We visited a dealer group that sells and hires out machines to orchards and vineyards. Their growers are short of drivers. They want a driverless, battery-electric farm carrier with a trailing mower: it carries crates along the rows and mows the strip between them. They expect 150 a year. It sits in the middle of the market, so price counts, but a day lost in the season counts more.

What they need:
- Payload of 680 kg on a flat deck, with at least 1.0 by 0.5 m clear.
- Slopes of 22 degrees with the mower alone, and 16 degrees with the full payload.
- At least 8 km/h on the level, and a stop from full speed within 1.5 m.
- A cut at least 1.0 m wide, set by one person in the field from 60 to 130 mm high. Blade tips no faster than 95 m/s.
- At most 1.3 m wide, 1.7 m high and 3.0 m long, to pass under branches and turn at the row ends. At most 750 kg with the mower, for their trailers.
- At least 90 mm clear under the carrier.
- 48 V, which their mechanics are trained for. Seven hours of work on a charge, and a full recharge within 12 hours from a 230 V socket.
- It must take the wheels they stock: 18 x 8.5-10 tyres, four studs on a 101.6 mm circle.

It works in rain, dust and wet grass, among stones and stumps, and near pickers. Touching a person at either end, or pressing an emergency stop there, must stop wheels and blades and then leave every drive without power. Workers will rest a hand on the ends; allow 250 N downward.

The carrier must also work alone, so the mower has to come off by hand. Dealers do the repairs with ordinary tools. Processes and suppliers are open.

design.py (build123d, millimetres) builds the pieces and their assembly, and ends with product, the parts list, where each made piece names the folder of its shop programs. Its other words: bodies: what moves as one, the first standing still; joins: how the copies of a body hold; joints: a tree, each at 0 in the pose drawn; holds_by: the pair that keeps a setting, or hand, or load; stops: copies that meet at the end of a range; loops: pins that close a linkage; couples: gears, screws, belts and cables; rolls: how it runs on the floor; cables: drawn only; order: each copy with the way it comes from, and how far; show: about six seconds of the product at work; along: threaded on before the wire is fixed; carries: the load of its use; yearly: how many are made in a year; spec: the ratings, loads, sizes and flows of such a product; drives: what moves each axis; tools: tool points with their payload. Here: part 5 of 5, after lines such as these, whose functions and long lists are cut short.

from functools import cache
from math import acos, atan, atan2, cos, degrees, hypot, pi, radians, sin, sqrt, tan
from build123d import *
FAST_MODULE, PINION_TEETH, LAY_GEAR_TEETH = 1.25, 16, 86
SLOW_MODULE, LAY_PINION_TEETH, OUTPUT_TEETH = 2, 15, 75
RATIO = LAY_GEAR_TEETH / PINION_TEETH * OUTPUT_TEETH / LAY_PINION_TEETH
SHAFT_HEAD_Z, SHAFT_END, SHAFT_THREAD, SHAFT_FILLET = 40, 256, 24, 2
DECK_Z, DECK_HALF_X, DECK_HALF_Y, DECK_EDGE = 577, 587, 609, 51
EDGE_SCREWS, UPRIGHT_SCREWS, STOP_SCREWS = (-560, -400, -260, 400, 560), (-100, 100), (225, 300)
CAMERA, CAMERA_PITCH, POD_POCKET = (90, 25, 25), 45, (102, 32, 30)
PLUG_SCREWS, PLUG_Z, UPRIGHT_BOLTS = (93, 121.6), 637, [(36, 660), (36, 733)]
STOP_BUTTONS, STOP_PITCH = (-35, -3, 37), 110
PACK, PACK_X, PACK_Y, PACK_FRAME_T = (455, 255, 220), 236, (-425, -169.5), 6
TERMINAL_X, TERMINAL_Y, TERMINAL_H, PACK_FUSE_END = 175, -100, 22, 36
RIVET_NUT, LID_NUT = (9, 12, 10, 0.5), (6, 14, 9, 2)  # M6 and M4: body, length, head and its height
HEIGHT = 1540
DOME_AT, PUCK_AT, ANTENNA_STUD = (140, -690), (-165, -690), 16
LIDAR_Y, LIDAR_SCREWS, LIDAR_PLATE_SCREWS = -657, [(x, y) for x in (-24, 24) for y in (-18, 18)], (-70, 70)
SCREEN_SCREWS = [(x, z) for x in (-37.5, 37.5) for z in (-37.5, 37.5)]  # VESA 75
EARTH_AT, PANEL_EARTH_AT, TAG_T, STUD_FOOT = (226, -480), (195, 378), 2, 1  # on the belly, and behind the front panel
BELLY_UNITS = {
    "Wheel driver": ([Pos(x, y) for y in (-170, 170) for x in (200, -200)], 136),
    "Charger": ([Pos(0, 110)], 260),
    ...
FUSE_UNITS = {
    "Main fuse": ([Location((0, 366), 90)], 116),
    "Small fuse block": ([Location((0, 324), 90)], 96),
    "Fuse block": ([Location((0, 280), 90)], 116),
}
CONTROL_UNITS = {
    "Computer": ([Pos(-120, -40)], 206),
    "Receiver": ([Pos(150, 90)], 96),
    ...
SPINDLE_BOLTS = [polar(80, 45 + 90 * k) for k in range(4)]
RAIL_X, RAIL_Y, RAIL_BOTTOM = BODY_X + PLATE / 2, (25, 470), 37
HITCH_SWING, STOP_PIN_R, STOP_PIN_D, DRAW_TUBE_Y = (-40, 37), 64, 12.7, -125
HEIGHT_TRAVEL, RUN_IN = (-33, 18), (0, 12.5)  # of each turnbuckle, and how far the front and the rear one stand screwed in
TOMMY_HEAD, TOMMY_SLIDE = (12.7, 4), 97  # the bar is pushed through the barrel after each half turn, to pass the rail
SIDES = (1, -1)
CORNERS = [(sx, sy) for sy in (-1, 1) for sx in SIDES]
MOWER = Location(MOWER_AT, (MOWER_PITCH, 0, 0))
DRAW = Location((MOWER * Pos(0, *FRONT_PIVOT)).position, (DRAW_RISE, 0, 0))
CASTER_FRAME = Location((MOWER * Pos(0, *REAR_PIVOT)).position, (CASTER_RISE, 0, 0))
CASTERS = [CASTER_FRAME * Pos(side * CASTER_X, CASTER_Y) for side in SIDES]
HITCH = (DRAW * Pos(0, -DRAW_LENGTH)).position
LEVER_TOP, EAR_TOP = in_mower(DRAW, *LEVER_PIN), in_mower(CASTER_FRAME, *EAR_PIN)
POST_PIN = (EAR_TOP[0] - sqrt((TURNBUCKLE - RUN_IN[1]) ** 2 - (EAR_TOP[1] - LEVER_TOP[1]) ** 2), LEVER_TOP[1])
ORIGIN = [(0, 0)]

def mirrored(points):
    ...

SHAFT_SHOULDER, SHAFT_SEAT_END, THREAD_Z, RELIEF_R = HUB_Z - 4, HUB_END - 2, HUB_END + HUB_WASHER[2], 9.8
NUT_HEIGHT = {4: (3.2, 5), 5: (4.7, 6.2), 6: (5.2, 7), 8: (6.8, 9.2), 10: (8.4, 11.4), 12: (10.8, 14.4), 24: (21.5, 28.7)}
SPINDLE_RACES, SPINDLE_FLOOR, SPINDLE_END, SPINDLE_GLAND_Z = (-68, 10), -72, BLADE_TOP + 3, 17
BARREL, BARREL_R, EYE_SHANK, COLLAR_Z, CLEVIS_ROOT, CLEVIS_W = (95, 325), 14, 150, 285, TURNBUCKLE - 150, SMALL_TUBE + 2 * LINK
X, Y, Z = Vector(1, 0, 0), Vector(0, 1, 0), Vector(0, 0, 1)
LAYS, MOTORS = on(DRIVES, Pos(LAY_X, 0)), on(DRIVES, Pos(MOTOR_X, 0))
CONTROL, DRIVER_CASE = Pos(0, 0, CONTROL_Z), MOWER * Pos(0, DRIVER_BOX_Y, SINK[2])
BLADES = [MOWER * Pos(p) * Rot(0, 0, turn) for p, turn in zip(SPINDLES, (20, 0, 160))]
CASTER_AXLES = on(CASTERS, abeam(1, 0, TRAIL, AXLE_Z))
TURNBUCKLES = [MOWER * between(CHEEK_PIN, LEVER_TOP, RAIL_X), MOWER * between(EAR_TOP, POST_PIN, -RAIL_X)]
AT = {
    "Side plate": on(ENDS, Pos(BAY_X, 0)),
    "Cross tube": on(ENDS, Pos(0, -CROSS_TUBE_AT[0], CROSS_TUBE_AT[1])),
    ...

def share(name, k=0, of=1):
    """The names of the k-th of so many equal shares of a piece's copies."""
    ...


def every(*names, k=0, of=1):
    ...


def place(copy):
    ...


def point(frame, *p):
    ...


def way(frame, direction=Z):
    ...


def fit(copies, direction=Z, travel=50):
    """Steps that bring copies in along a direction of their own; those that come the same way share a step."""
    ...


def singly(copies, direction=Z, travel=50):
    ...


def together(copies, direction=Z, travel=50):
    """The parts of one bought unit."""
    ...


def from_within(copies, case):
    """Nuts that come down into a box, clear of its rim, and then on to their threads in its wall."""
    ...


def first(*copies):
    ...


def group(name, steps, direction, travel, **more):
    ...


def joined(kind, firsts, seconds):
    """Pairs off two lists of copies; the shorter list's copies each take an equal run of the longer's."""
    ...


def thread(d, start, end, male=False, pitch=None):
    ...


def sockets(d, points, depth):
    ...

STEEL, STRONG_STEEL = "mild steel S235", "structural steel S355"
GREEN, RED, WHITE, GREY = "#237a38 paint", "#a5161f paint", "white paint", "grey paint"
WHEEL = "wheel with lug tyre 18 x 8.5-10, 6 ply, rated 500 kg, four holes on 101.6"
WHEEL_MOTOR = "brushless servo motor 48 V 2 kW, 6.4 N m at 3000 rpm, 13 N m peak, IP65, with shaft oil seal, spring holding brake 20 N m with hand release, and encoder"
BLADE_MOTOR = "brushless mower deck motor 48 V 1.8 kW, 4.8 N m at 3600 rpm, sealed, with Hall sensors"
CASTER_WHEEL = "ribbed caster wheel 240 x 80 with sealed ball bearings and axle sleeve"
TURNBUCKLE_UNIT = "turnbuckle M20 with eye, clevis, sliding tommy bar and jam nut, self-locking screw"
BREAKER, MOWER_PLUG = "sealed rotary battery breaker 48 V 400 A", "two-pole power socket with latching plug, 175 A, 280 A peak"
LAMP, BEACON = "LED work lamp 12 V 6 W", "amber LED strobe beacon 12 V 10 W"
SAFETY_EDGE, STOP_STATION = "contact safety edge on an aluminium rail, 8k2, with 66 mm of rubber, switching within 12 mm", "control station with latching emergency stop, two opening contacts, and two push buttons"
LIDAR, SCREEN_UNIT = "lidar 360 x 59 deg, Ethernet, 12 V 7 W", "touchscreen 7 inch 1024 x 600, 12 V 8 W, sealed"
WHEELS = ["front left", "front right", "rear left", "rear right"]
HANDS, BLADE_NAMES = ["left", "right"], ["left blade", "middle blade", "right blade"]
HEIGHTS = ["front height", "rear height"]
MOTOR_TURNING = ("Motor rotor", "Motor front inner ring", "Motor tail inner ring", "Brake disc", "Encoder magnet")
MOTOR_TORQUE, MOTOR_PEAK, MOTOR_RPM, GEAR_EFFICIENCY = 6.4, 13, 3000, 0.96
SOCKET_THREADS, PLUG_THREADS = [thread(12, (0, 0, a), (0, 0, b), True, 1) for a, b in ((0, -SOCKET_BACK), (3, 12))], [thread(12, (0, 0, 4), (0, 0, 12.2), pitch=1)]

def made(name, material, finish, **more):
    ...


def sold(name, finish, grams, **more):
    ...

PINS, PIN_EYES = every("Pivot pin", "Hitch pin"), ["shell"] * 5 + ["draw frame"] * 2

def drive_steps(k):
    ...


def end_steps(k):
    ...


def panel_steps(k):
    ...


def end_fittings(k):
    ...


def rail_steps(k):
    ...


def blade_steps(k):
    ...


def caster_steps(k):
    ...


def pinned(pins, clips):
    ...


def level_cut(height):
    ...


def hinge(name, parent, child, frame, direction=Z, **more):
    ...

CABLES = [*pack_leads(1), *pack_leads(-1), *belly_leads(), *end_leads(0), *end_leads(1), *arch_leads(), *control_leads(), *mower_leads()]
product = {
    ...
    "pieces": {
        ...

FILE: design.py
        "Seal sleeve": sold("seal running ring IR 40x50x20, 60 HRC, ground without lead", "steel", 110, material="bearing steel 100Cr6"),
        "Seal cap": made("Seal cap", "aluminium 6061-T6", "aluminium"),
        "Lip seal": sold("radial lip seal with dust lip 50 x 65 x 8, NBR", "black rubber", 20, material="rubber NBR"),
        "Cap screw": {"bought": "ISO4762 M6x20"},
        "Output shaft": made("Output shaft", "alloy steel 42CrMo4", "steel", threads=[thread(SHAFT_THREAD, (0, 0, THREAD_Z), (0, 0, SHAFT_END), True)]),
        "Output gear": made("Output gear", "case-hardening steel 16MnCr5", "steel"),
        "Gear key": sold("parallel key DIN 6885 A 12x8x36", "steel", 25, material="steel C45"),
        "Hub key": sold("parallel key DIN 6885 A 10x8x40", "steel", 24, material="steel C45"),
        "Hub": made("Hub", "steel C45", "zinc steel"),
        "Wheel stud": sold("knurled wheel stud M12x36", "zinc steel", 40, material="bolt steel 23MnB4", threads=[thread(12, (0, 0, 14), (0, 0, 36), True)]),
        "Hub washer": {"bought": "ISO7089 M24"},
        "Hub nut": {"bought": "ISO7040 M24"},
        "Hub cap": sold("push-on nut cap for M24", "black plastic", 35, material="HDPE"),
        "Rim": sold(WHEEL, "black paint", 4800, material="mild steel S235"),
        "Tyre": sold(WHEEL, "black rubber", 7200, material="rubber NR"),
        "Wheel nut": {"bought": "ISO7040 M12"},
        "Layshaft": made("Layshaft", "case-hardening steel 16MnCr5", "steel"),
        "Lay key": sold("parallel key DIN 6885 A 6x6x18", "steel", 5, material="steel C45"),
        "Lay gear": made("Lay gear", "case-hardening steel 16MnCr5", "steel"),
        "Motor case": sold(WHEEL_MOTOR, "black paint", 1400),
        "Motor stator": sold(WHEEL_MOTOR, "copper", 3300),
        "Motor seal": sold(WHEEL_MOTOR, "black rubber", 8),
        "Motor rotor": sold(WHEEL_MOTOR, "steel", 2300),
        "Motor front outer ring": sold(WHEEL_MOTOR, "steel", 90),
        "Motor front inner ring": sold(WHEEL_MOTOR, "steel", 40),
        "Motor tail outer ring": sold(WHEEL_MOTOR, "steel", 45),
        "Motor tail inner ring": sold(WHEEL_MOTOR, "steel", 20),
        "Brake": sold(WHEEL_MOTOR, "blackened steel", 1900),
        "Brake disc": sold(WHEEL_MOTOR, "steel", 150),
        "Encoder": sold(WHEEL_MOTOR, "black plastic", 60),
        "Encoder magnet": sold(WHEEL_MOTOR, "steel", 3),
        "Motor pinion": made("Motor pinion", "case-hardening steel 16MnCr5", "steel"),
        "Pinion pin": sold("spring pin ISO 8752 4x24", "blackened steel", 2, material="spring steel"),
        "Motor O-ring": {"bought": "ORING 60x2"},
        "Motor screw": {"bought": "ISO4762 M6x20"},
        "Wheel driver": sold("brushless motor driver 48 V 50 A, 110 A peak, CAN, brake output, safe torque off, soft start, fused, sealed to IP67", "aluminium", 1100),
        "Charger": sold("battery charger 2 kW, 100 to 240 V in with mains fuse, 48 V 40 A out, mains current limited to 12 A, drive-inhibit contact, sealed, earthed case", "aluminium", 5200),
        "Converter": sold("DC converter 48 V to 12 V 15 A, fused, sealed to IP67", "aluminium", 800),
        "Horn": sold("horn and speaker 12 V 10 W", "black plastic", 350),
        "Main fuse": sold("covered fuse holder with class T fuse 350 A 125 V", "black plastic", 300),
        "Minus busbar": sold("covered busbar block 600 A with M10 studs", "black plastic", 480, material="copper"),
        "Fuse block": sold("covered fuse block 58 V with terminal fuses 125 A, 125 A and 175 A", "black plastic", 340),
        "Small fuse block": sold("covered fuse block 58 V with fuses 50 A and 10 A", "black plastic", 120),
        "Contactor": sold("sealed contactor 48 V 400 A with mirror contact, coil 12 V 0.5 A", "black plastic", 640),
        "Unit screw": {"bought": "ISO4762 M5x10"},
        "Earth tag": sold("ring terminal M5 with serrated washer", "zinc steel", 3, material="copper"),
        "Earth screw": {"bought": "ISO4762 M5x8"},
        "Earth stud": sold("flanged weld stud ISO 13918 PT M5x12", "copper", 2, material="mild steel S235", threads=[thread(5, (0, 0, STUD_FOOT), (0, 0, 12), True)]),
        "Earth nut": {"bought": "ISO7040 M5"},
        "Runner": made("Runner", STEEL, "zinc steel"),
        "Runner screw": {"bought": "ISO10642 M4x16"},
        "Tray": made("Tray", "aluminium 6061-T6", GREY),
        "Guide screw": sold("shoulder screw DIN 923 M6x6", "zinc steel", 7, material="free-cutting steel 11SMnPb30", threads=[thread(6, (0, 0, 0), (0, 0, -9), True)]),
        "Tray screw": {"bought": "ISO7380 M4x12"},
        "Control tub": made("Control tub", "aluminium 5052-H32", GREY),
        "Control rim": made("Control rim", "aluminium 5052-H32", GREY),
        "Control lid": made("Control lid", "aluminium 5052-H32", GREY),
        "Control gasket": made("Control gasket", "foam", "black foam"),
        "Computer": sold("fanless vision computer 12 V 60 W", "black paint", 2400),
        "Receiver": sold("RTK satellite receiver 12 V 2 W", "aluminium", 180),
        "Modem": sold("LTE and WLAN router 12 V 5 W", "aluminium", 240),
        "Inertial sensor": sold("inertial measurement unit, CAN, 12 V 0.5 W", "#d9701e paint", 60),
        "Safety controller": sold("safety controller PL e, 12 V 3 W, with two-channel stop inputs, two 8k2 edge inputs, timed outputs and contactor feedback", "#f2c014 plastic", 350),
        "Control screw": {"bought": "ISO4762 M4x10"},
        "Standoff": {"bought": "STANDOFF M3x8"},
        "Vehicle board": made("Vehicle board", "FR4", "green"),
        "Board screw": {"bought": "ISO7380 M3x6"},
        "Lid nut": sold("blind rivet nut M4, closed end, with a spacer head of 2", "zinc steel", 2, material="mild steel S235", threads=[thread(4, (0, 0, LID_NUT[3]), (0, 0, -12))]),
        "Lid screw": {"bought": "ISO7380 M4x12"},
        "Connector": sold("sealed keyed panel socket M12 with O-ring, coded for its lead", "zinc steel", 15, material="brass C360", threads=SOCKET_THREADS),
        "Lead plug": sold("sealed keyed plug M12 with coupling nut, moulded on its lead", "black plastic", 10, material="TPU", threads=PLUG_THREADS),
        "Coax socket": sold("sealed coaxial panel socket 50 ohm with O-ring, thread M12x1", "zinc steel", 15, material="brass C360", threads=SOCKET_THREADS),
        "Coax plug": sold("sealed coaxial plug 50 ohm with coupling nut, crimped on its lead", "zinc steel", 15, material="brass C360", threads=PLUG_THREADS),
        "Connector nut": sold("lock nut M12x1", "zinc steel", 5, material="mild steel S235", threads=[thread(12, (0, 0, 0), (0, 0, 5), pitch=1)]),
        "Box vent": sold("pressure-equalising membrane vent M12x1 with O-ring, IP68", "black plastic", 2, material="PA6", threads=[thread(12, (0, 0, 0), (0, 0, -10), True, 1)]),
        "Vent nut": sold("lock nut M12x1", "zinc steel", 5, material="mild steel S235", threads=[thread(12, (0, 0, 0), (0, 0, 5), pitch=1)]),
        "Charge inlet": sold("flanged mains inlet 250 V 16 A with cap", "black plastic", 120),
        "Breaker": sold(BREAKER, "#b3202a plastic", 260),
        "Breaker knob": sold(BREAKER, "black plastic", 20),
        "Port screw": {"bought": "ISO7380 M4x16"},
        "Port nut": {"bought": "ISO10511 M4"},
        "Mower outlet": sold(MOWER_PLUG, "grey plastic", 150),
        "Mower plug": sold(MOWER_PLUG, "grey plastic", 130),
        "Outlet screw": {"bought": "ISO7380 M5x16"},
        "Outlet nut": {"bought": "ISO7040 M5"},
        "CAN socket": sold("panel socket with plug M12, 5 poles", "black plastic", 25, threads=[thread(12, (0, 0, 0), (0, 0, -10), True, 1)]),
        "CAN socket nut": sold("lock nut M12x1", "zinc steel", 5, material="mild steel S235", threads=[thread(12, (0, 0, 0), (0, 0, 5), pitch=1)]),
        "Riser": made("Riser", STEEL, RED),
        "Shim": made("Shim", "stainless steel 304", "stainless steel"),
        "Deck shim": made("Deck shim", "stainless steel 304", "stainless steel"),
        "Cross plate": made("Cross plate", STEEL, RED),
        "Corner brace": made("Corner brace", STEEL, RED),
        "Bumper angle": made("Bumper angle", STEEL, RED),
        "Corner socket": made("Corner socket", STEEL, RED),
        "Lamp bracket": made("Lamp bracket", STEEL, RED),
        "Camera plate": made("Camera plate", STEEL, RED),
        "Riser screw": {"bought": "ISO7380 M8x16"},
        "Deck screw": {"bought": "ISO7380 M8x20"},
        "Rail nut": sold("hexagon weld nut M8", "white paint", 5, material="mild steel S235", threads=sockets(8, ORIGIN, NUT_HEIGHT[8][0])),
        "Lamp": sold(LAMP, "dark grey plastic", 45),
        "Lamp lens": sold(LAMP, "white plastic", 3),
        "Lamp screw": {"bought": "ISO7380 M4x16"},
        "Lamp nut": {"bought": "ISO10511 M4"},
        "Camera pod": made("Camera pod", "aluminium 6061-T6", RED),
        "Pod face": made("Pod face", "aluminium 5052-H32", RED),
        "Camera": sold("stereo depth camera, three imagers, USB 5 V 2 W, sealed to IP65", "black plastic", 75, threads=sockets(3, mirrored([(CAMERA_PITCH / 2, 0)]), 6)),
        "Camera screw": {"bought": "ISO4762 M3x16"},
        "Face screw": {"bought": "ISO7380 M4x10"},
        "Pod screw": {"bought": "ISO7380 M4x10"},
        "Bumper rail": sold(SAFETY_EDGE, "dark grey paint", 900, material="aluminium 6063-T6", threads=sockets(5, [(x, 0) for x in EDGE_SCREWS + UPRIGHT_SCREWS + STOP_SCREWS], 12)),
        "Bumper rubber": sold(SAFETY_EDGE, "black rubber", 1170, material="rubber EPDM"),
        "Bumper cap": sold(SAFETY_EDGE, "black plastic", 20, material="rubber EPDM"),
        "Edge screw": {"bought": "ISO7380 M5x12"},
        "Front upright": made("Front upright", STEEL, RED),
        "Upright screw": {"bought": "ISO7380 M5x12"},
        "Upright nut": {"bought": "ISO7040 M5"},
        "Rear upright": made("Rear upright", STRONG_STEEL, RED),
        "Stop bracket": made("Stop bracket", STEEL, RED),
        "Bracket screw": {"bought": "ISO7380 M5x16"},
        "Stop box": sold(STOP_STATION, "#f2c014 plastic", 220, threads=sockets(5, mirrored([(STOP_PITCH / 2, 18)]), 10)),
        "Black button": sold(STOP_STATION, "black plastic", 15),
        "White button": sold(STOP_STATION, "white plastic", 15),
        "Stop button": sold(STOP_STATION, "#d22b2b plastic", 40),
        "Stop lid screw": sold(STOP_STATION, "stainless steel", 0.6),
        "Stop box screw": {"bought": "ISO7380 M5x12"},
        "Battery plug": sold("mated pair of two-pole battery plugs 175 A, 280 A peak", "#c01f28 plastic", 260, threads=sockets(5, mirrored([((PLUG_SCREWS[1] - PLUG_SCREWS[0]) / 2, 0)]), 10)),
        "Plug screw": {"bought": "ISO7380 M5x12"},
        "Deck pan": made("Deck pan", STEEL, WHITE),
        "Deck rail": made("Deck rail", STEEL, WHITE),
        "Deck rib": made("Deck rib", STEEL, WHITE),
        "Cable hanger": made("Cable hanger", STEEL, WHITE),
        "Deck nut": {"bought": "CLINCH M6"},
        "Pack frame": made("Pack frame", "PP", "black plastic"),
        "Frame washer": sold("fender washer 6.4 x 22 x 1.6", "zinc steel", 4, material="mild steel S235"),
        "Frame nut": {"bought": "ISO4032 M6"},
        "Battery pack": sold("lithium iron phosphate battery 51.2 V 100 Ah with protection circuit, thermistors, fuse 200 A and covered terminals", "black plastic", 37000,
                             threads=[thread(8, (TERMINAL_X, TERMINAL_Y, PACK[2] + TERMINAL_H), (TERMINAL_X, TERMINAL_Y, PACK[2] + TERMINAL_H - 14))]),
        "Pack fuse": sold("covered terminal fuse 175 A 58 V on its holder", "#c01f28 plastic", 90, material="copper"),
        "Post bolt": {"bought": "ISO4017 M8x12"},
        "Tie rod": {"bought": "ROD M6x250"},
        "Pack strap": made("Pack strap", STEEL, "zinc steel"),
        "Strap nut": {"bought": "ISO7040 M6"},
        "Hood": made("Hood", STEEL, WHITE),
        "Hood side left": made("Hood side left", STEEL, WHITE),
        "Hood side right": made("Hood side right", STEEL, WHITE),
        "Hood nut": {"bought": "CLINCH M6"},
        "Hood spacer": sold("spacer 6.4 x 20 x 8", "black plastic", 3, material="PA6"),
        "Hood screw": {"bought": "ISO7380 M6x20"},
        "Arch": made("Arch", STEEL, WHITE),
        "Sensor shelf": made("Sensor shelf", STEEL, WHITE),
        "Valance": made("Valance", STEEL, WHITE),
        "Screen plate": made("Screen plate", STEEL, WHITE),
        "Leg sleeve": made("Leg sleeve", STEEL, WHITE),
        "Rivet nut": sold("blind rivet nut M6, small head", "zinc steel", 4, material="mild steel S235", threads=sockets(6, ORIGIN, -RIVET_NUT[1])),
        "Leg bolt": {"bought": "ISO7380 M8x75"},
        "Leg nut": {"bought": "ISO7040 M8"},
        "Snap bush": sold("snap-in cable grommet for a 25 mm hole", "black plastic", 2, material="PA6"),
        "Small snap bush": sold("snap-in cable grommet for a 22 mm hole", "black plastic", 1, material="PA6"),
        "Thin snap bush": sold("snap-in cable grommet for a 22 mm hole in 2 mm sheet", "black plastic", 1, material="PA6"),
        "Beacon base": sold(BEACON, "black plastic", 220),
        "Beacon lens": sold(BEACON, "#f57c12 plastic", 90),
        "Beacon screw": {"bought": "ISO7380 M4x8"},
        "Dome antenna": sold("satellite antenna, stud mount", "white plastic", 150, threads=[thread(ANTENNA_STUD, (0, 0, 0), (0, 0, -18), True, 1.5)]),
        "Flat antenna": sold("LTE and WLAN antenna, stud mount", "white plastic", 260, threads=[thread(ANTENNA_STUD, (0, 0, 0), (0, 0, -18), True, 1.5)]),
        "Antenna nut": sold("lock nut M16x1.5", "zinc steel", 8, material="mild steel S235", threads=[thread(ANTENNA_STUD, (0, 0, 0), (0, 0, 5), pitch=1.5)]),
        "Lidar plate": made("Lidar plate", STEEL, WHITE),
        "Lidar": sold(LIDAR, "aluminium", 235, threads=sockets(3, LIDAR_SCREWS, 6)),
        "Lidar dome": sold(LIDAR, "#17506b plastic", 30),
        "Lidar screw": {"bought": "ISO10642 M3x10"},
        "Lidar plate screw": {"bought": "ISO7380 M6x16"},
        "Screen": sold(SCREEN_UNIT, "light grey plastic", 750, threads=sockets(4, SCREEN_SCREWS, 8)),
        "Screen glass": sold(SCREEN_UNIT, "#55626e plastic", 70),
        "Screen hinge": sold(SCREEN_UNIT, "zinc steel", 50),
        "Hinge screw": sold(SCREEN_UNIT, "stainless steel", 1.3),
        "Screen latch": sold(SCREEN_UNIT, "black plastic", 2),
        "Screen screw": {"bought": "ISO7380 M4x12"},
        "Screen bracket": made("Screen bracket", STEEL, RED),
        "Shell top": made("Shell top", "stainless steel 304", "stainless steel"),
        "Front skirt": made("Front skirt", "stainless steel 304", "stainless steel"),
        "Rear skirt": made("Rear skirt", "stainless steel 304", "stainless steel"),
        "Rub bar": made("Rub bar", "stainless steel 304", "stainless steel"),
        "Baffle": made("Baffle", "stainless steel 304", "stainless steel"),
        "Spindle case": sold(BLADE_MOTOR, "aluminium", 2000, threads=sockets(8, SPINDLE_BOLTS, 13)),
        "Spindle stator": sold(BLADE_MOTOR, "copper", 2500),
        "Spindle outer ring": sold(BLADE_MOTOR, "steel", 90),
        "Spindle inner ring": sold(BLADE_MOTOR, "steel", 40),
        "Spindle rotor": sold(BLADE_MOTOR, "steel", 1800, threads=[thread(10, (0, 0, SPINDLE_END), (0, 0, SPINDLE_END + 25))]),
        "Spindle bolt": {"bought": "ISO4017 M8x16"},
        "Blade key": sold("parallel key DIN 6885 A 8x7x20", "steel", 8, material="steel C45"),
        "Blade adapter": made("Blade adapter", "steel C45", "zinc steel"),
        "Shear pin": sold("spring pin ISO 8752 3x14", "blackened steel", 0.5, material="spring steel"),
        "Blade": made("Blade", "wear steel 450 HB", "black paint"),
        "Blade washer": sold("conical spring washer DIN 6796 10", "blackened steel", 6, material="spring steel"),
        "Blade bolt": {"bought": "ISO4017 M10x30"},
        "Heat sink": made("Heat sink", "aluminium 6063-T6", "aluminium"),
        "Driver box": made("Driver box", "aluminium 5052-H32", "light grey paint"),
        "Driver rim": made("Driver rim", "aluminium 5052-H32", "light grey paint"),
        "Driver lid": made("Driver lid", "aluminium 5052-H32", "light grey paint"),
        "Driver gasket": made("Driver gasket", "foam", "black foam"),
        "Blade driver": sold("brushless motor driver 48 V 45 A, 90 A peak, CAN, safe torque off with short-circuit braking, soft start, fused, cooled through its base", "aluminium", 700),
        "Driver screw": {"bought": "ISO4762 M5x20"},
        "Driver gland": sold("cable gland M20x1.5", "black plastic", 10, material="PA6", threads=[thread(20, (0, 0, 0), (0, 0, -9), True, 1.5)]),
        "Driver gland nut": sold("gland lock nut M20x1.5", "black plastic", 2, material="PA6", threads=[thread(20, (0, 0, 0), (0, 0, 5), pitch=1.5)]),
        "Motor gland": sold("cable gland M25x1.5 for 13 to 18", "black plastic", 16, material="PA6", threads=[thread(25, (0, 0, 0), (0, 0, -9), True, 1.5)]),
        "Motor gland nut": sold("gland lock nut M25x1.5", "black plastic", 3, material="PA6", threads=[thread(25, (0, 0, 0), (0, 0, 5), pitch=1.5)]),
        "Rail": made("Rail", STEEL, RED),
        "Front cheek": made("Front cheek", STEEL, RED),
        "Rear cheek": made("Rear cheek", STEEL, RED),
        "Front foot": made("Front foot", STEEL, RED),
        "Rear foot": made("Rear foot", STEEL, RED),
        "Post": made("Post", STEEL, RED),
        "Foot bolt": {"bought": "ISO4017 M8x16"},
        "Eye bolt": sold("eye bolt DIN 580 M10x17", "zinc steel", 90, material="mild steel S235", threads=[thread(10, (0, 0, 0), (0, 0, -17), True)]),
        "Eye nut": {"bought": "ISO4032 M10"},
        "Draw lever": made("Draw lever", STRONG_STEEL, RED),
        "Draw link": made("Draw link", STRONG_STEEL, RED),
        "Draw tube": made("Draw tube", STEEL, RED),
        "Stop pin": made("Stop pin", STEEL, RED),
        "Pivot bush": made("Pivot bush", STEEL, RED),
        "Arm stub": made("Arm stub", STEEL, RED),
        "Caster arm": made("Caster arm", STEEL, RED),
        "Caster tube": made("Caster tube", STEEL, RED),
        "Ear": made("Ear", STEEL, RED),
        "Sleeve": made("Sleeve", STEEL, RED),
        "Grease nipple": sold("grease nipple M6", "zinc steel", 3, threads=[thread(6, (0, 0, 0), (0, 0, -4), True)]),
        "Stem bush": sold("flanged plain bush 25.4 x 30 x 25", "bronze", 45, material="sintered bronze"),
        "Stem": made("Stem", STRONG_STEEL, "zinc steel"),
        "Fork left": made("Fork left", STRONG_STEEL, "#4a463f paint"),
        "Fork right": made("Fork right", STRONG_STEEL, "#4a463f paint"),
        "Spacer": made("Spacer", STEEL, "zinc steel"),
        "Long spacer": made("Long spacer", STEEL, "zinc steel"),
        "Stem clip": sold("R clip 3 for a 25 mm pin", "zinc steel", 10, material="spring steel", flexible=True),
        "Caster tyre": sold(CASTER_WHEEL, "black rubber", 1700, material="rubber NR"),
        "Caster rim": sold(CASTER_WHEEL, "black paint", 1100),
        "Caster axle": sold(CASTER_WHEEL, "zinc steel", 180),
        "Axle bolt": {"bought": "ISO4017 M12x120"},
        "Axle nut": {"bought": "ISO7040 M12"},
        "Turnbuckle body": sold(TURNBUCKLE_UNIT, "#45423f paint", 720, threads=[thread(20, (0, 0, BARREL[0]), (0, 0, EYE_SHANK))]),
        "Turnbuckle eye": sold(TURNBUCKLE_UNIT, "zinc steel", 510, threads=[thread(20, (0, 0, BARREL[0]), (0, 0, EYE_SHANK), True)]),
        "Tommy bar": sold(TURNBUCKLE_UNIT, "zinc steel", 70),
        "Turnbuckle clevis": sold(TURNBUCKLE_UNIT, "#35332f paint", 1100),
        "Eye spacer": made("Eye spacer", STEEL, "zinc steel"),
        "Pivot pin": sold("clevis pin 16x75 with cross hole", "zinc steel", 130, material="steel C45"),
        "Clevis pin": sold("grooved clevis pin 16x50", "zinc steel", 100, material="steel C45"),
        "Pin ring": {"bought": "DIN6799 12"},
        "Hitch pin": sold("hitch pin 16x35 with ring handle and cross hole", "zinc steel", 105, material="steel C45"),
        "Pin clip": sold("R clip 3 for a 16 mm pin", "zinc steel", 8, material="spring steel", flexible=True),
    },
    "bodies": {
        "carrier": ["Belly pan-1"],
        **{f"{name} wheel": every("Output shaft", "Output gear", "Gear key", "Hub key", "Main inner ring", "Inner spacer", "Seal sleeve", "Hub", "Wheel stud", "Hub washer", "Hub nut", "Hub cap",
                                  "Rim", "Tyre", "Wheel nut", k=k, of=4) for k, name in enumerate(WHEELS)},
        **{f"{name} layshaft": every("Layshaft", "Lay key", "Lay gear", "Lay inner ring", k=k, of=4) for k, name in enumerate(WHEELS)},
        **{f"{name} rotor": every(*MOTOR_TURNING, "Motor pinion", "Pinion pin", k=k, of=4) for k, name in enumerate(WHEELS)},
        "draw frame": every("Draw lever", "Draw link", "Draw tube", "Stop pin") + share("Pivot bush", 0, 2),
        "shell": every("Shell top", "Front skirt", "Rear skirt", "Rub bar", "Baffle", "Spindle case", "Spindle stator", "Spindle outer ring", "Spindle bolt", "Heat sink", "Driver box", "Driver rim", "Driver lid", "Driver gasket",
                       "Blade driver", "Driver screw", "Driver gland", "Driver gland nut", "Motor gland", "Motor gland nut",
                       "Rail", "Front cheek", "Rear cheek", "Front foot", "Rear foot", "Post", "Foot bolt", "Eye bolt", "Eye nut", "Eye spacer")
        + every("Lid nut", "Lid screw", "Box vent", "Vent nut", k=1, of=2),
        **{name: every("Spindle rotor", "Spindle inner ring", "Blade key", "Blade adapter", "Shear pin", "Blade", "Blade washer", "Blade bolt", k=k, of=3) for k, name in enumerate(BLADE_NAMES)},
        "caster frame": every("Arm stub", "Caster arm", "Caster tube", "Ear", "Sleeve", "Grease nipple", "Stem bush") + share("Pivot bush", 1, 2) + ["Clevis pin-3", "Pin ring-3"],
        **{f"{hand} fork": every("Stem", "Fork left", "Fork right", "Spacer", "Long spacer", "Stem clip", "Caster axle", "Axle bolt", "Axle nut", k=k, of=2) for k, hand in enumerate(HANDS)},
        **{f"{hand} caster wheel": every("Caster tyre", "Caster rim", k=k, of=2) for k, hand in enumerate(HANDS)},
        **{f"{hand} turnbuckle": every("Turnbuckle body", "Turnbuckle eye", k=k, of=2) for k, hand in enumerate(HANDS)},
        **{f"{hand} tommy bar": share("Tommy bar", k, 2) for k, hand in enumerate(HANDS)},
        **{f"{hand} clevis": [f"{name}-{k + 1}" for name in ("Turnbuckle clevis", "Clevis pin", "Pin ring")] for k, hand in enumerate(HANDS)},
        **{pin.lower(): [pin, clip] for pin, clip in zip(PINS, share("Pin clip"))},
    },
    # Welds are MIG, those of the shell TIG; skirts, arms and fork halves are butt-welded, the rest filleted.
    # Each screw without a lock nut is set in thread locker, which also seals those in the floors of the two boxes, and is not listed
    "joins": [
        *[[side, other, "weld"] for side in share("Side plate") for other in every("Cross tube", "Belly pan", "Bulkhead")],
        *joined("weld", share("Bulkhead"), share("Belly pan")),
        *joined("weld", share("Panel carrier"), share("Cross tube")),
        *[pair for name in ("Riser", "Bumper angle", "Corner socket", "Camera plate") for pair in joined("weld", share(name), share("Cross plate"))],
        *[pair for other in ("Cross plate", "Riser") for pair in joined("weld", share("Corner brace"), share(other))],
        *[pair for name in ("Corner socket", "Lamp bracket") for pair in joined("weld", share(name), share("Bumper angle"))],
        *joined("weld", every("Deck rail", "Deck rib", "Cable hanger"), share("Deck pan")),
        *joined("weld", share("Rail nut"), share("Deck rail") * 2),
        *[[rail, rib, "weld"] for rail in share("Deck rail") for rib in share("Deck rib")],
        *joined("weld", every("Hood side left", "Hood side right"), share("Hood")),
        *joined("weld", every("Sensor shelf", "Screen plate", "Leg sleeve"), share("Arch")),
        ["Valance-1", "Sensor shelf-1", "weld"],
        ["Earth stud-1", "End panel-1", "weld"],
        *joined("weld", every("Control rim", "Driver rim"), every("Control tub", "Driver box")),
        *joined("weld", every("Front skirt", "Rear skirt", "Baffle"), share("Shell top")),
        *joined("weld", every("Rear skirt", "Rub bar"), share("Front skirt")),
        *[pair for end in ("Front", "Rear") for other in ("Rail", f"{end} foot") for pair in joined("weld", share(f"{end} cheek"), share(other))],
        *[pair for other in ("Rail-2", "Front foot-2") for pair in joined("weld", share("Post"), [other])],
        *[pair for other in (share("Stop pin"), share("Pivot bush", 0, 2)) for pair in joined("weld", every("Draw lever", "Draw link"), other)],
        *joined("weld", ["Draw lever-1", "Draw link-1"], share("Draw tube")),
        *joined("weld", share("Pivot bush", 1, 2), share("Arm stub")),
        *[pair for name in ("Arm stub", "Sleeve", "Caster tube") for pair in joined("weld", share(name), share("Caster arm"))],
        *joined("weld", share("Ear"), ["Arm stub-2"]),
        *[pair for a, b in (("Stem", "Fork left"), ("Stem", "Fork right"), ("Fork left", "Fork right")) for pair in joined("weld", share(a), share(b))],
        *[pair for a, b in (("Main outer ring", "Gear case"), ("Main inner ring", "Output shaft"), ("Seal sleeve", "Output shaft"),
                            ("Lay inner ring", "Layshaft"), ("Lay gear", "Layshaft"), ("Lip seal", "Seal cap"),
                            ("Case dowel", "Gear case"), ("Breaker knob", "Breaker"), ("Pinion pin", "Motor pinion"), ("Hub cap", "Hub washer"), ("Shear pin", "Blade adapter"),
                            ("Wheel stud", "Hub"), ("Stem bush", "Sleeve"), ("Standoff", "Control tub"), ("Deck nut", "Deck pan")) for pair in joined("press", share(a), share(b))],
        *joined("press", share("Lay outer ring")[0::2], share("Gear cover")),
        *joined("press", share("Lay outer ring")[1::2], share("Gear case")),
        *joined("press", share("Hood nut")[0::2] + share("Hood nut")[1::2], every("Hood side left", "Hood side right")),
        *joined("glue", every("Control gasket", "Driver gasket"), every("Control lid", "Driver lid")),
        *joined("glue", share("Motor pinion"), share("Motor rotor")),  # retaining compound
        *joined("glue", share("Lamp lens"), share("Lamp")),
        *joined("snap", share("Snap bush"), [holder for holder in every("Bumper angle", "Arch", "Deck rib") for _ in SIDES] + share("Cable hanger")),
        *joined("snap", every("Small snap bush", "Thin snap bush"), every("Arch", "Screen bracket")),
        *joined("crimp", share("Rivet nut"), share("Arch")),
        *joined("crimp", share("Lid nut"), every("Control rim", "Driver rim")),
        *joined("clamp", share("Pin clip"), PINS),
        *joined("clamp", share("Stem clip"), share("Stem")),
    ],
    "joints": [
        *[hinge(f"{name} wheel", "carrier", f"{name} wheel", AT["Tyre"][k]) for k, name in enumerate(WHEELS)],
        *[hinge(f"{name} layshaft", "carrier", f"{name} layshaft", Pos((LAYS[k] * Pos(0, 0, 46)).position), X) for k, name in enumerate(WHEELS)],
        *[hinge(f"{name} rotor", "carrier", f"{name} rotor", Pos((MOTORS[k] * Pos(0, 0, -70)).position), X) for k, name in enumerate(WHEELS)],
        hinge("hitch", "carrier", "draw frame", Pos(HITCH), X, range=list(HITCH_SWING), holds_by="load"),
        hinge("shell pivot", "draw frame", "shell", DRAW, X),
        hinge("caster pivot", "shell", "caster frame", CASTER_FRAME, X),
        hinge("left eye", "shell", "left turnbuckle", TURNBUCKLES[0], X),
        hinge("right eye", "caster frame", "right turnbuckle", TURNBUCKLES[1], X),
        *[{"name": name, "type": "slide", "on": f"{HANDS[k]} turnbuckle", "moves": f"{HANDS[k]} clevis", "at": point(TURNBUCKLES[k], 0, 0, BARREL[1]), "axis": way(TURNBUCKLES[k]),
           "range": [end + RUN_IN[k] for end in HEIGHT_TRAVEL], "holds_by": [f"Turnbuckle body-{k + 1}", f"Turnbuckle clevis-{k + 1}"]} for k, name in enumerate(HEIGHTS)],
        *[{"name": f"{hand} tommy bar", "type": "slide", "on": f"{hand} turnbuckle", "moves": f"{hand} tommy bar", "at": point(at), "axis": way(at),
           "range": [-TOMMY_SLIDE, 0], "holds_by": "hand"} for hand, at in zip(HANDS, AT["Tommy bar"])],
        *[hinge(name, "shell", name, BLADES[k], -Z) for k, name in enumerate(BLADE_NAMES)],
        *[hinge(f"{hand} swivel", "caster frame", f"{hand} fork", CASTERS[k], holds_by="load") for k, hand in enumerate(HANDS)],
        *[hinge(f"{hand} caster wheel", f"{hand} fork", f"{hand} caster wheel", CASTER_AXLES[k]) for k, hand in enumerate(HANDS)],
        *[hinge(pin.lower(), eye, pin.lower(), place(pin), slack=True) for pin, eye in zip(PINS, PIN_EYES)],
    ],
    "loops": [
        {"between": ["left clevis", "draw frame"], "at": point(MOWER, RAIL_X, *LEVER_TOP), "axis": [1, 0, 0]},
        {"between": ["right clevis", "shell"], "at": point(MOWER, -RAIL_X, *POST_PIN), "axis": [1, 0, 0]},
    ],
    "stops": [
        *[{"joint": "hitch", "at": end, "between": ["Stop pin-1", "Hitch bracket-1"]} for end in HITCH_SWING],
        *[{"joint": name, "at": end + RUN_IN[k], "between": [f"Turnbuckle body-{k + 1}", f"Turnbuckle clevis-{k + 1}"]} for k, name in enumerate(HEIGHTS) for end in HEIGHT_TRAVEL],
        *[{"joint": f"{hand} tommy bar", "at": end, "between": [f"Tommy bar-{k + 1}", f"Turnbuckle body-{k + 1}"]} for k, hand in enumerate(HANDS) for end in (-TOMMY_SLIDE, 0)],
    ],
    "couples": [
        *[{"follows": f"{name} layshaft", "drive": f"{name} wheel", "ratio": -OUTPUT_TEETH / LAY_PINION_TEETH, "between": [f"Layshaft-{k + 1}", f"Output gear-{k + 1}"]} for k, name in enumerate(WHEELS)],
        *[{"follows": f"{name} rotor", "drive": f"{name} layshaft", "ratio": -LAY_GEAR_TEETH / PINION_TEETH, "between": [f"Motor pinion-{k + 1}", f"Lay gear-{k + 1}"]} for k, name in enumerate(WHEELS)],
    ],
    "drives": [
        *[{"joint": f"{name} wheel", "by": [f"Motor stator-{k + 1}", f"Motor rotor-{k + 1}"], "rated": round(MOTOR_TORQUE * RATIO * GEAR_EFFICIENCY),
           "peak": round(MOTOR_PEAK * RATIO * GEAR_EFFICIENCY), "speed": round(6 * MOTOR_RPM / RATIO), "brake": True} for k, name in enumerate(WHEELS)],
        *[{"joint": name, "by": [f"Spindle stator-{k + 1}", f"Spindle rotor-{k + 1}"], "rated": 4.8, "peak": 9.7, "speed": 6 * 3600} for k, name in enumerate(BLADE_NAMES)],
    ],
    "tools": [{"on": "Deck pan-1", "at": [0, 200, DECK_Z], "payload_kg": 680}],
    "carries": [{"on": ["Deck pan-1"], "newtons": 6670}],
    "rolls": {"along": [0, -1, 0], "wheels": [*[[f"{name} wheel", f"Tyre-{k + 1}"] for k, name in enumerate(WHEELS)],
                                              *[[f"{hand} caster wheel", f"Caster tyre-{k + 1}"] for k, hand in enumerate(HANDS)]]},
    # Supply rails; the heavy leads are of silicone cable, 50 mm2 to the fuse block and the mower, 25 mm2 to the wheel drivers, 10 mm2 a phase to each motor
    #   48 V packs (51.2 V, 100 Ah each, in two pairs; 325 A at rated load, and the drivers' limits hold the sum to 560 A for seconds)
    #     > a 175 A fuse and a 175 A plug for each pair > breaker > 350 A fuse; the fuses that follow the breaker lie behind the front panel
    #   48 V switched rail: 350 A fuse > two contactors in series > fuse block, which feeds all seven drives
    #     125 A > the two wheel drivers of each side, 46 A rated and 95 A peak each; 175 A > rear outlet > three blade drivers, 43 A rated and 87 A peak each
    #   12 V, 11 A: 350 A fuse > 10 A fuse > converter > vehicle board > computer, and through it receiver, modem, screen and lidar; lamps, beacon, horn and safety controller have their own fuses on the board
    #   mains: inlet > charger, with earth to the charger's case, to a screw of its own in the belly and on to a stud on the inlet's panel; on 230 V the charger gives 40 A through the 50 A fuse, and fills the packs in 10 h
    #     on 120 V it holds its input to 12 A, within the 16 A of the inlet, gives 25 A and takes 16 h
    # Loads and inputs
    #   wheel motor and its brake: its own driver, by the 18 mm lead; encoder and winding sensor: the same driver, by the 6 mm lead; drivers: CAN and the run signal from the vehicle board
    #   blade motor and its Hall sensors: its own driver, by one 17 mm lead; drivers: CAN and the run signal through the M12 plug, so that a torn lead stops the blades
    #   cameras, lidar, screen: the computer; antennas: receiver and modem; lamps, beacon, horn: outputs of the vehicle board; start and pause buttons: its inputs, by way of the safety controller
    #   stop buttons (two channels each), bumper edges (8k2) and the charger's inhibit contact: inputs of the safety controller, which has an output and a mirror contact for each contactor
    # A stop is of category 1, and needs no firmware of the vehicle board: the run signal drops, the blade drivers short their motors, and the wheel drivers ramp down at 3.4 m/s2, which doesn't
    # tip the bare carrier; 0.8 s later both contactors open, all seven drives are dead and the brakes fall in. With the mains plugged in, or a contactor welded, neither contactor closes
    # A lead's cores are drawn as one cable
    "cables": CABLES,
    "order": [
        *first("Belly pan-1"),
        *fit(share("Bulkhead"), Z, 100),
        *fit(share("Side plate"), X),
        *fit(share("Cross tube"), X, 600),
        *fit(share("Panel carrier"), Z, 150),
        *singly(["Earth tag-1", "Earth screw-1"]),
        *[step for k in range(4) for step in drive_steps(k)],
        *fit(["Hitch bracket-1"]), *fit(["Hitch bracket-2"], -Z), *fit(share("Hitch bolt")),
        *fit(every(*BELLY_UNITS), Z, 350),
        *fit(every(*FUSE_UNITS), Z, 150),
        *fit(share("Unit screw"), Z, 40),
        *fit(share("Runner")), *fit(share("Runner screw")),
        *group("control box", [
            *first("Tray-1"),
            *group("control tub", first("Control tub-1") + fit(["Control rim-1"]) + fit(share("Standoff"), -Z) + fit(share("Lid nut", 0, 2), Z, 20) + fit(every("Connector", "Coax socket") + ["Box vent-1"])
                   + from_within(share("Connector nut") + ["Vent nut-1"], CONTROL), Z, 40),
            *fit(every(*CONTROL_UNITS, "Vehicle board"), Z, 100),
            *fit(every("Control screw", "Board screw")),
            *group("control lid", first("Control lid-1") + fit(["Control gasket-1"]), Z, 50),
            *fit(share("Lid screw", 0, 2)),
        ], Z, 150),
        *fit(every("Guide screw", "Tray screw")),
        *fit(every("Lead plug", "Coax plug"), Z, 20),
        *panel_steps(0), *panel_steps(1),
        *end_steps(0), *end_steps(1),
        *fit(share("Shim")[:8], Y, 110), *fit(share("Riser screw")),
        *singly(every("CAN socket", "CAN socket nut"), Z, 30),
        *group("deck", first("Deck pan-1") + fit(every("Deck rib", "Cable hanger"), -Z) + fit(share("Deck rail"), -Z) + fit(every("Rail nut", "Deck nut") + share("Snap bush", 1, 2)), Z, 120),
        *[{"put": [copy], "from": [0, -end, 0], "travel": 300} for copy, (_, end) in zip(share("Deck shim"), CORNERS)],
        *fit(share("Deck screw")),
        *end_fittings(0), *end_fittings(1),
        *fit(share("Upright screw")), *fit(share("Upright nut"), Z, 20),
        *fit(share("Battery plug")), *fit(share("Plug screw")),
        *fit(["Pack frame-1"]), *fit(share("Tie rod")), *fit(share("Frame washer"), Z, 250), *fit(share("Frame nut"), Z, 250), *fit(share("Battery pack"), Z, 300), *fit(share("Pack strap")), *fit(share("Strap nut")),
        *fit(share("Pack fuse")), *fit(share("Post bolt")),
        *fit(share("Hood spacer")),
        *group("hood", first("Hood-1") + fit(["Hood side left-1"], X) + fit(["Hood side right-1"], -X) + fit(share("Hood nut")), Z, 300),
        *fit(share("Hood screw"), Z, 30),
        *group("arch", [
            *first("Arch-1"),
            *fit(["Sensor shelf-1"]), *fit(["Screen plate-1"], Y), *fit(["Valance-1"], -Z), *fit(share("Leg sleeve"), Z, 60),
            *fit(share("Snap bush", 2, 6) + every("Small snap bush", "Rivet nut"), Z, 20),
            *together(every("Beacon base", "Beacon lens")), *fit(share("Beacon screw"), Z, 100),
            *fit(every("Dome antenna", "Flat antenna")), *fit(share("Antenna nut"), Z, 60),
            *group("lidar", first("Lidar plate-1") + together(every("Lidar", "Lidar dome")) + fit(share("Lidar screw")), -Z, 50),
            *fit(share("Lidar plate screw")),
            *fit(["Screen bracket-1"], -Y), *fit(["Thin snap bush-1"]),
            *together(every("Screen", "Screen glass", "Screen hinge", "Hinge screw", "Screen latch")), *fit(share("Screen screw")),
        ], Z, 400),
        *fit(share("Shim")[8:], Y, 130), *fit(share("Leg bolt"), Z, 85), *fit(share("Leg nut"), Z, 30),
        *[step for k in range(4) for step in together(every("Rim", "Tyre", k=k, of=4), Z, 200)],
        *fit(share("Wheel nut")), *fit(share("Hub cap")),

        *group("mower", [
            *first("Shell top-1"),
            *singly(every("Front skirt", "Rear skirt"), -Z), *fit(share("Rub bar"), -Y), *fit(share("Baffle"), -Z, 130),
            *[step for k in range(3) for step in blade_steps(k)[:3]],
            *rail_steps(0), *rail_steps(1),
            *fit(share("Foot bolt")), *fit(share("Eye bolt")), *fit(share("Eye nut"), Z, 20),
            *[step for k in range(3) for step in blade_steps(k)[3:]],
            *fit(share("Heat sink")),
            *group("driver box", first("Driver box-1") + fit(["Driver rim-1"]) + fit(share("Lid nut", 1, 2), Z, 20) + fit(every("Driver gland", "Motor gland") + ["Box vent-2"])
                   + from_within(every("Driver gland nut", "Motor gland nut") + ["Vent nut-2"], DRIVER_CASE), way(MOWER), 80),
            *fit(share("Blade driver"), Z, 110), *fit(share("Driver screw")),
            *group("driver lid", first("Driver lid-1") + fit(["Driver gasket-1"]), way(MOWER), 50), *fit(share("Lid screw", 1, 2), Z, 30),
            *group("caster frame", [
                *first("Caster tube-1"),
                *fit(share("Caster arm"), X), *fit(share("Sleeve"), Z, 120), *fit(share("Arm stub"), -Y),
                *fit(share("Pivot bush", 1, 2), Z, 60), *fit(["Ear-1"], X), *fit(["Ear-2"], -X),
                *fit(share("Stem bush")), *fit(share("Grease nipple")),
                *caster_steps(0), *caster_steps(1),
            ], way(MOWER, Y), 150),
            *pinned(["Pivot pin-3", "Pivot pin-4"], (3, 4)),
            *group("draw frame", [
                *first("Draw tube-1"),
                *fit(["Draw lever-1"], X), *fit(["Draw link-1"], -X),
                *fit(share("Stop pin") + share("Pivot bush", 0, 2)),
                *fit(["Draw lever-2"], X), *fit(["Draw link-2"], -X),
            ], way(MOWER, -Y), 100),
            *pinned(["Pivot pin-1", "Pivot pin-2"], (1, 2)),
            *[{"put": every("Turnbuckle body", "Turnbuckle eye", "Tommy bar", "Turnbuckle clevis", k=k, of=2), "from": way(MOWER), "travel": 100} for k in range(2)],
            {"put": share("Eye spacer"), "from": way(MOWER), "travel": 60},
            *pinned(["Pivot pin-5"], (5,)),
            *singly(share("Clevis pin"), Z, 90), *fit(share("Pin ring"), -X, 30),
        ], way(DRAW, Y), 150),
        *pinned(share("Hitch pin"), (6, 7)),
    ],
    "show": [
        {"move": {name: 720 for name in BLADE_NAMES}, "seconds": 0.5, "light": True},
        *[{"move": level_cut(height), "seconds": 0.3} for height in (127, 102, 76, 51)],
        {"move": {"roll": 1400, **{name: 3600 for name in BLADE_NAMES}}, "seconds": 3, "steady": True},
        *[{"move": level_cut(height), "seconds": 0.25} for height in (76, 102, 127, 152)],
        {"move": {"left swivel": 360, "right swivel": 360}, "seconds": 1},
    ],
    "spec": {"grams": 654000, "size": [None, None, HEIGHT], "volts": 48, "run_hours": 7,
             "loads": [{"joint": "front left wheel", "newton_metres": round(MOTOR_PEAK * RATIO * GEAR_EFFICIENCY)}]},
}
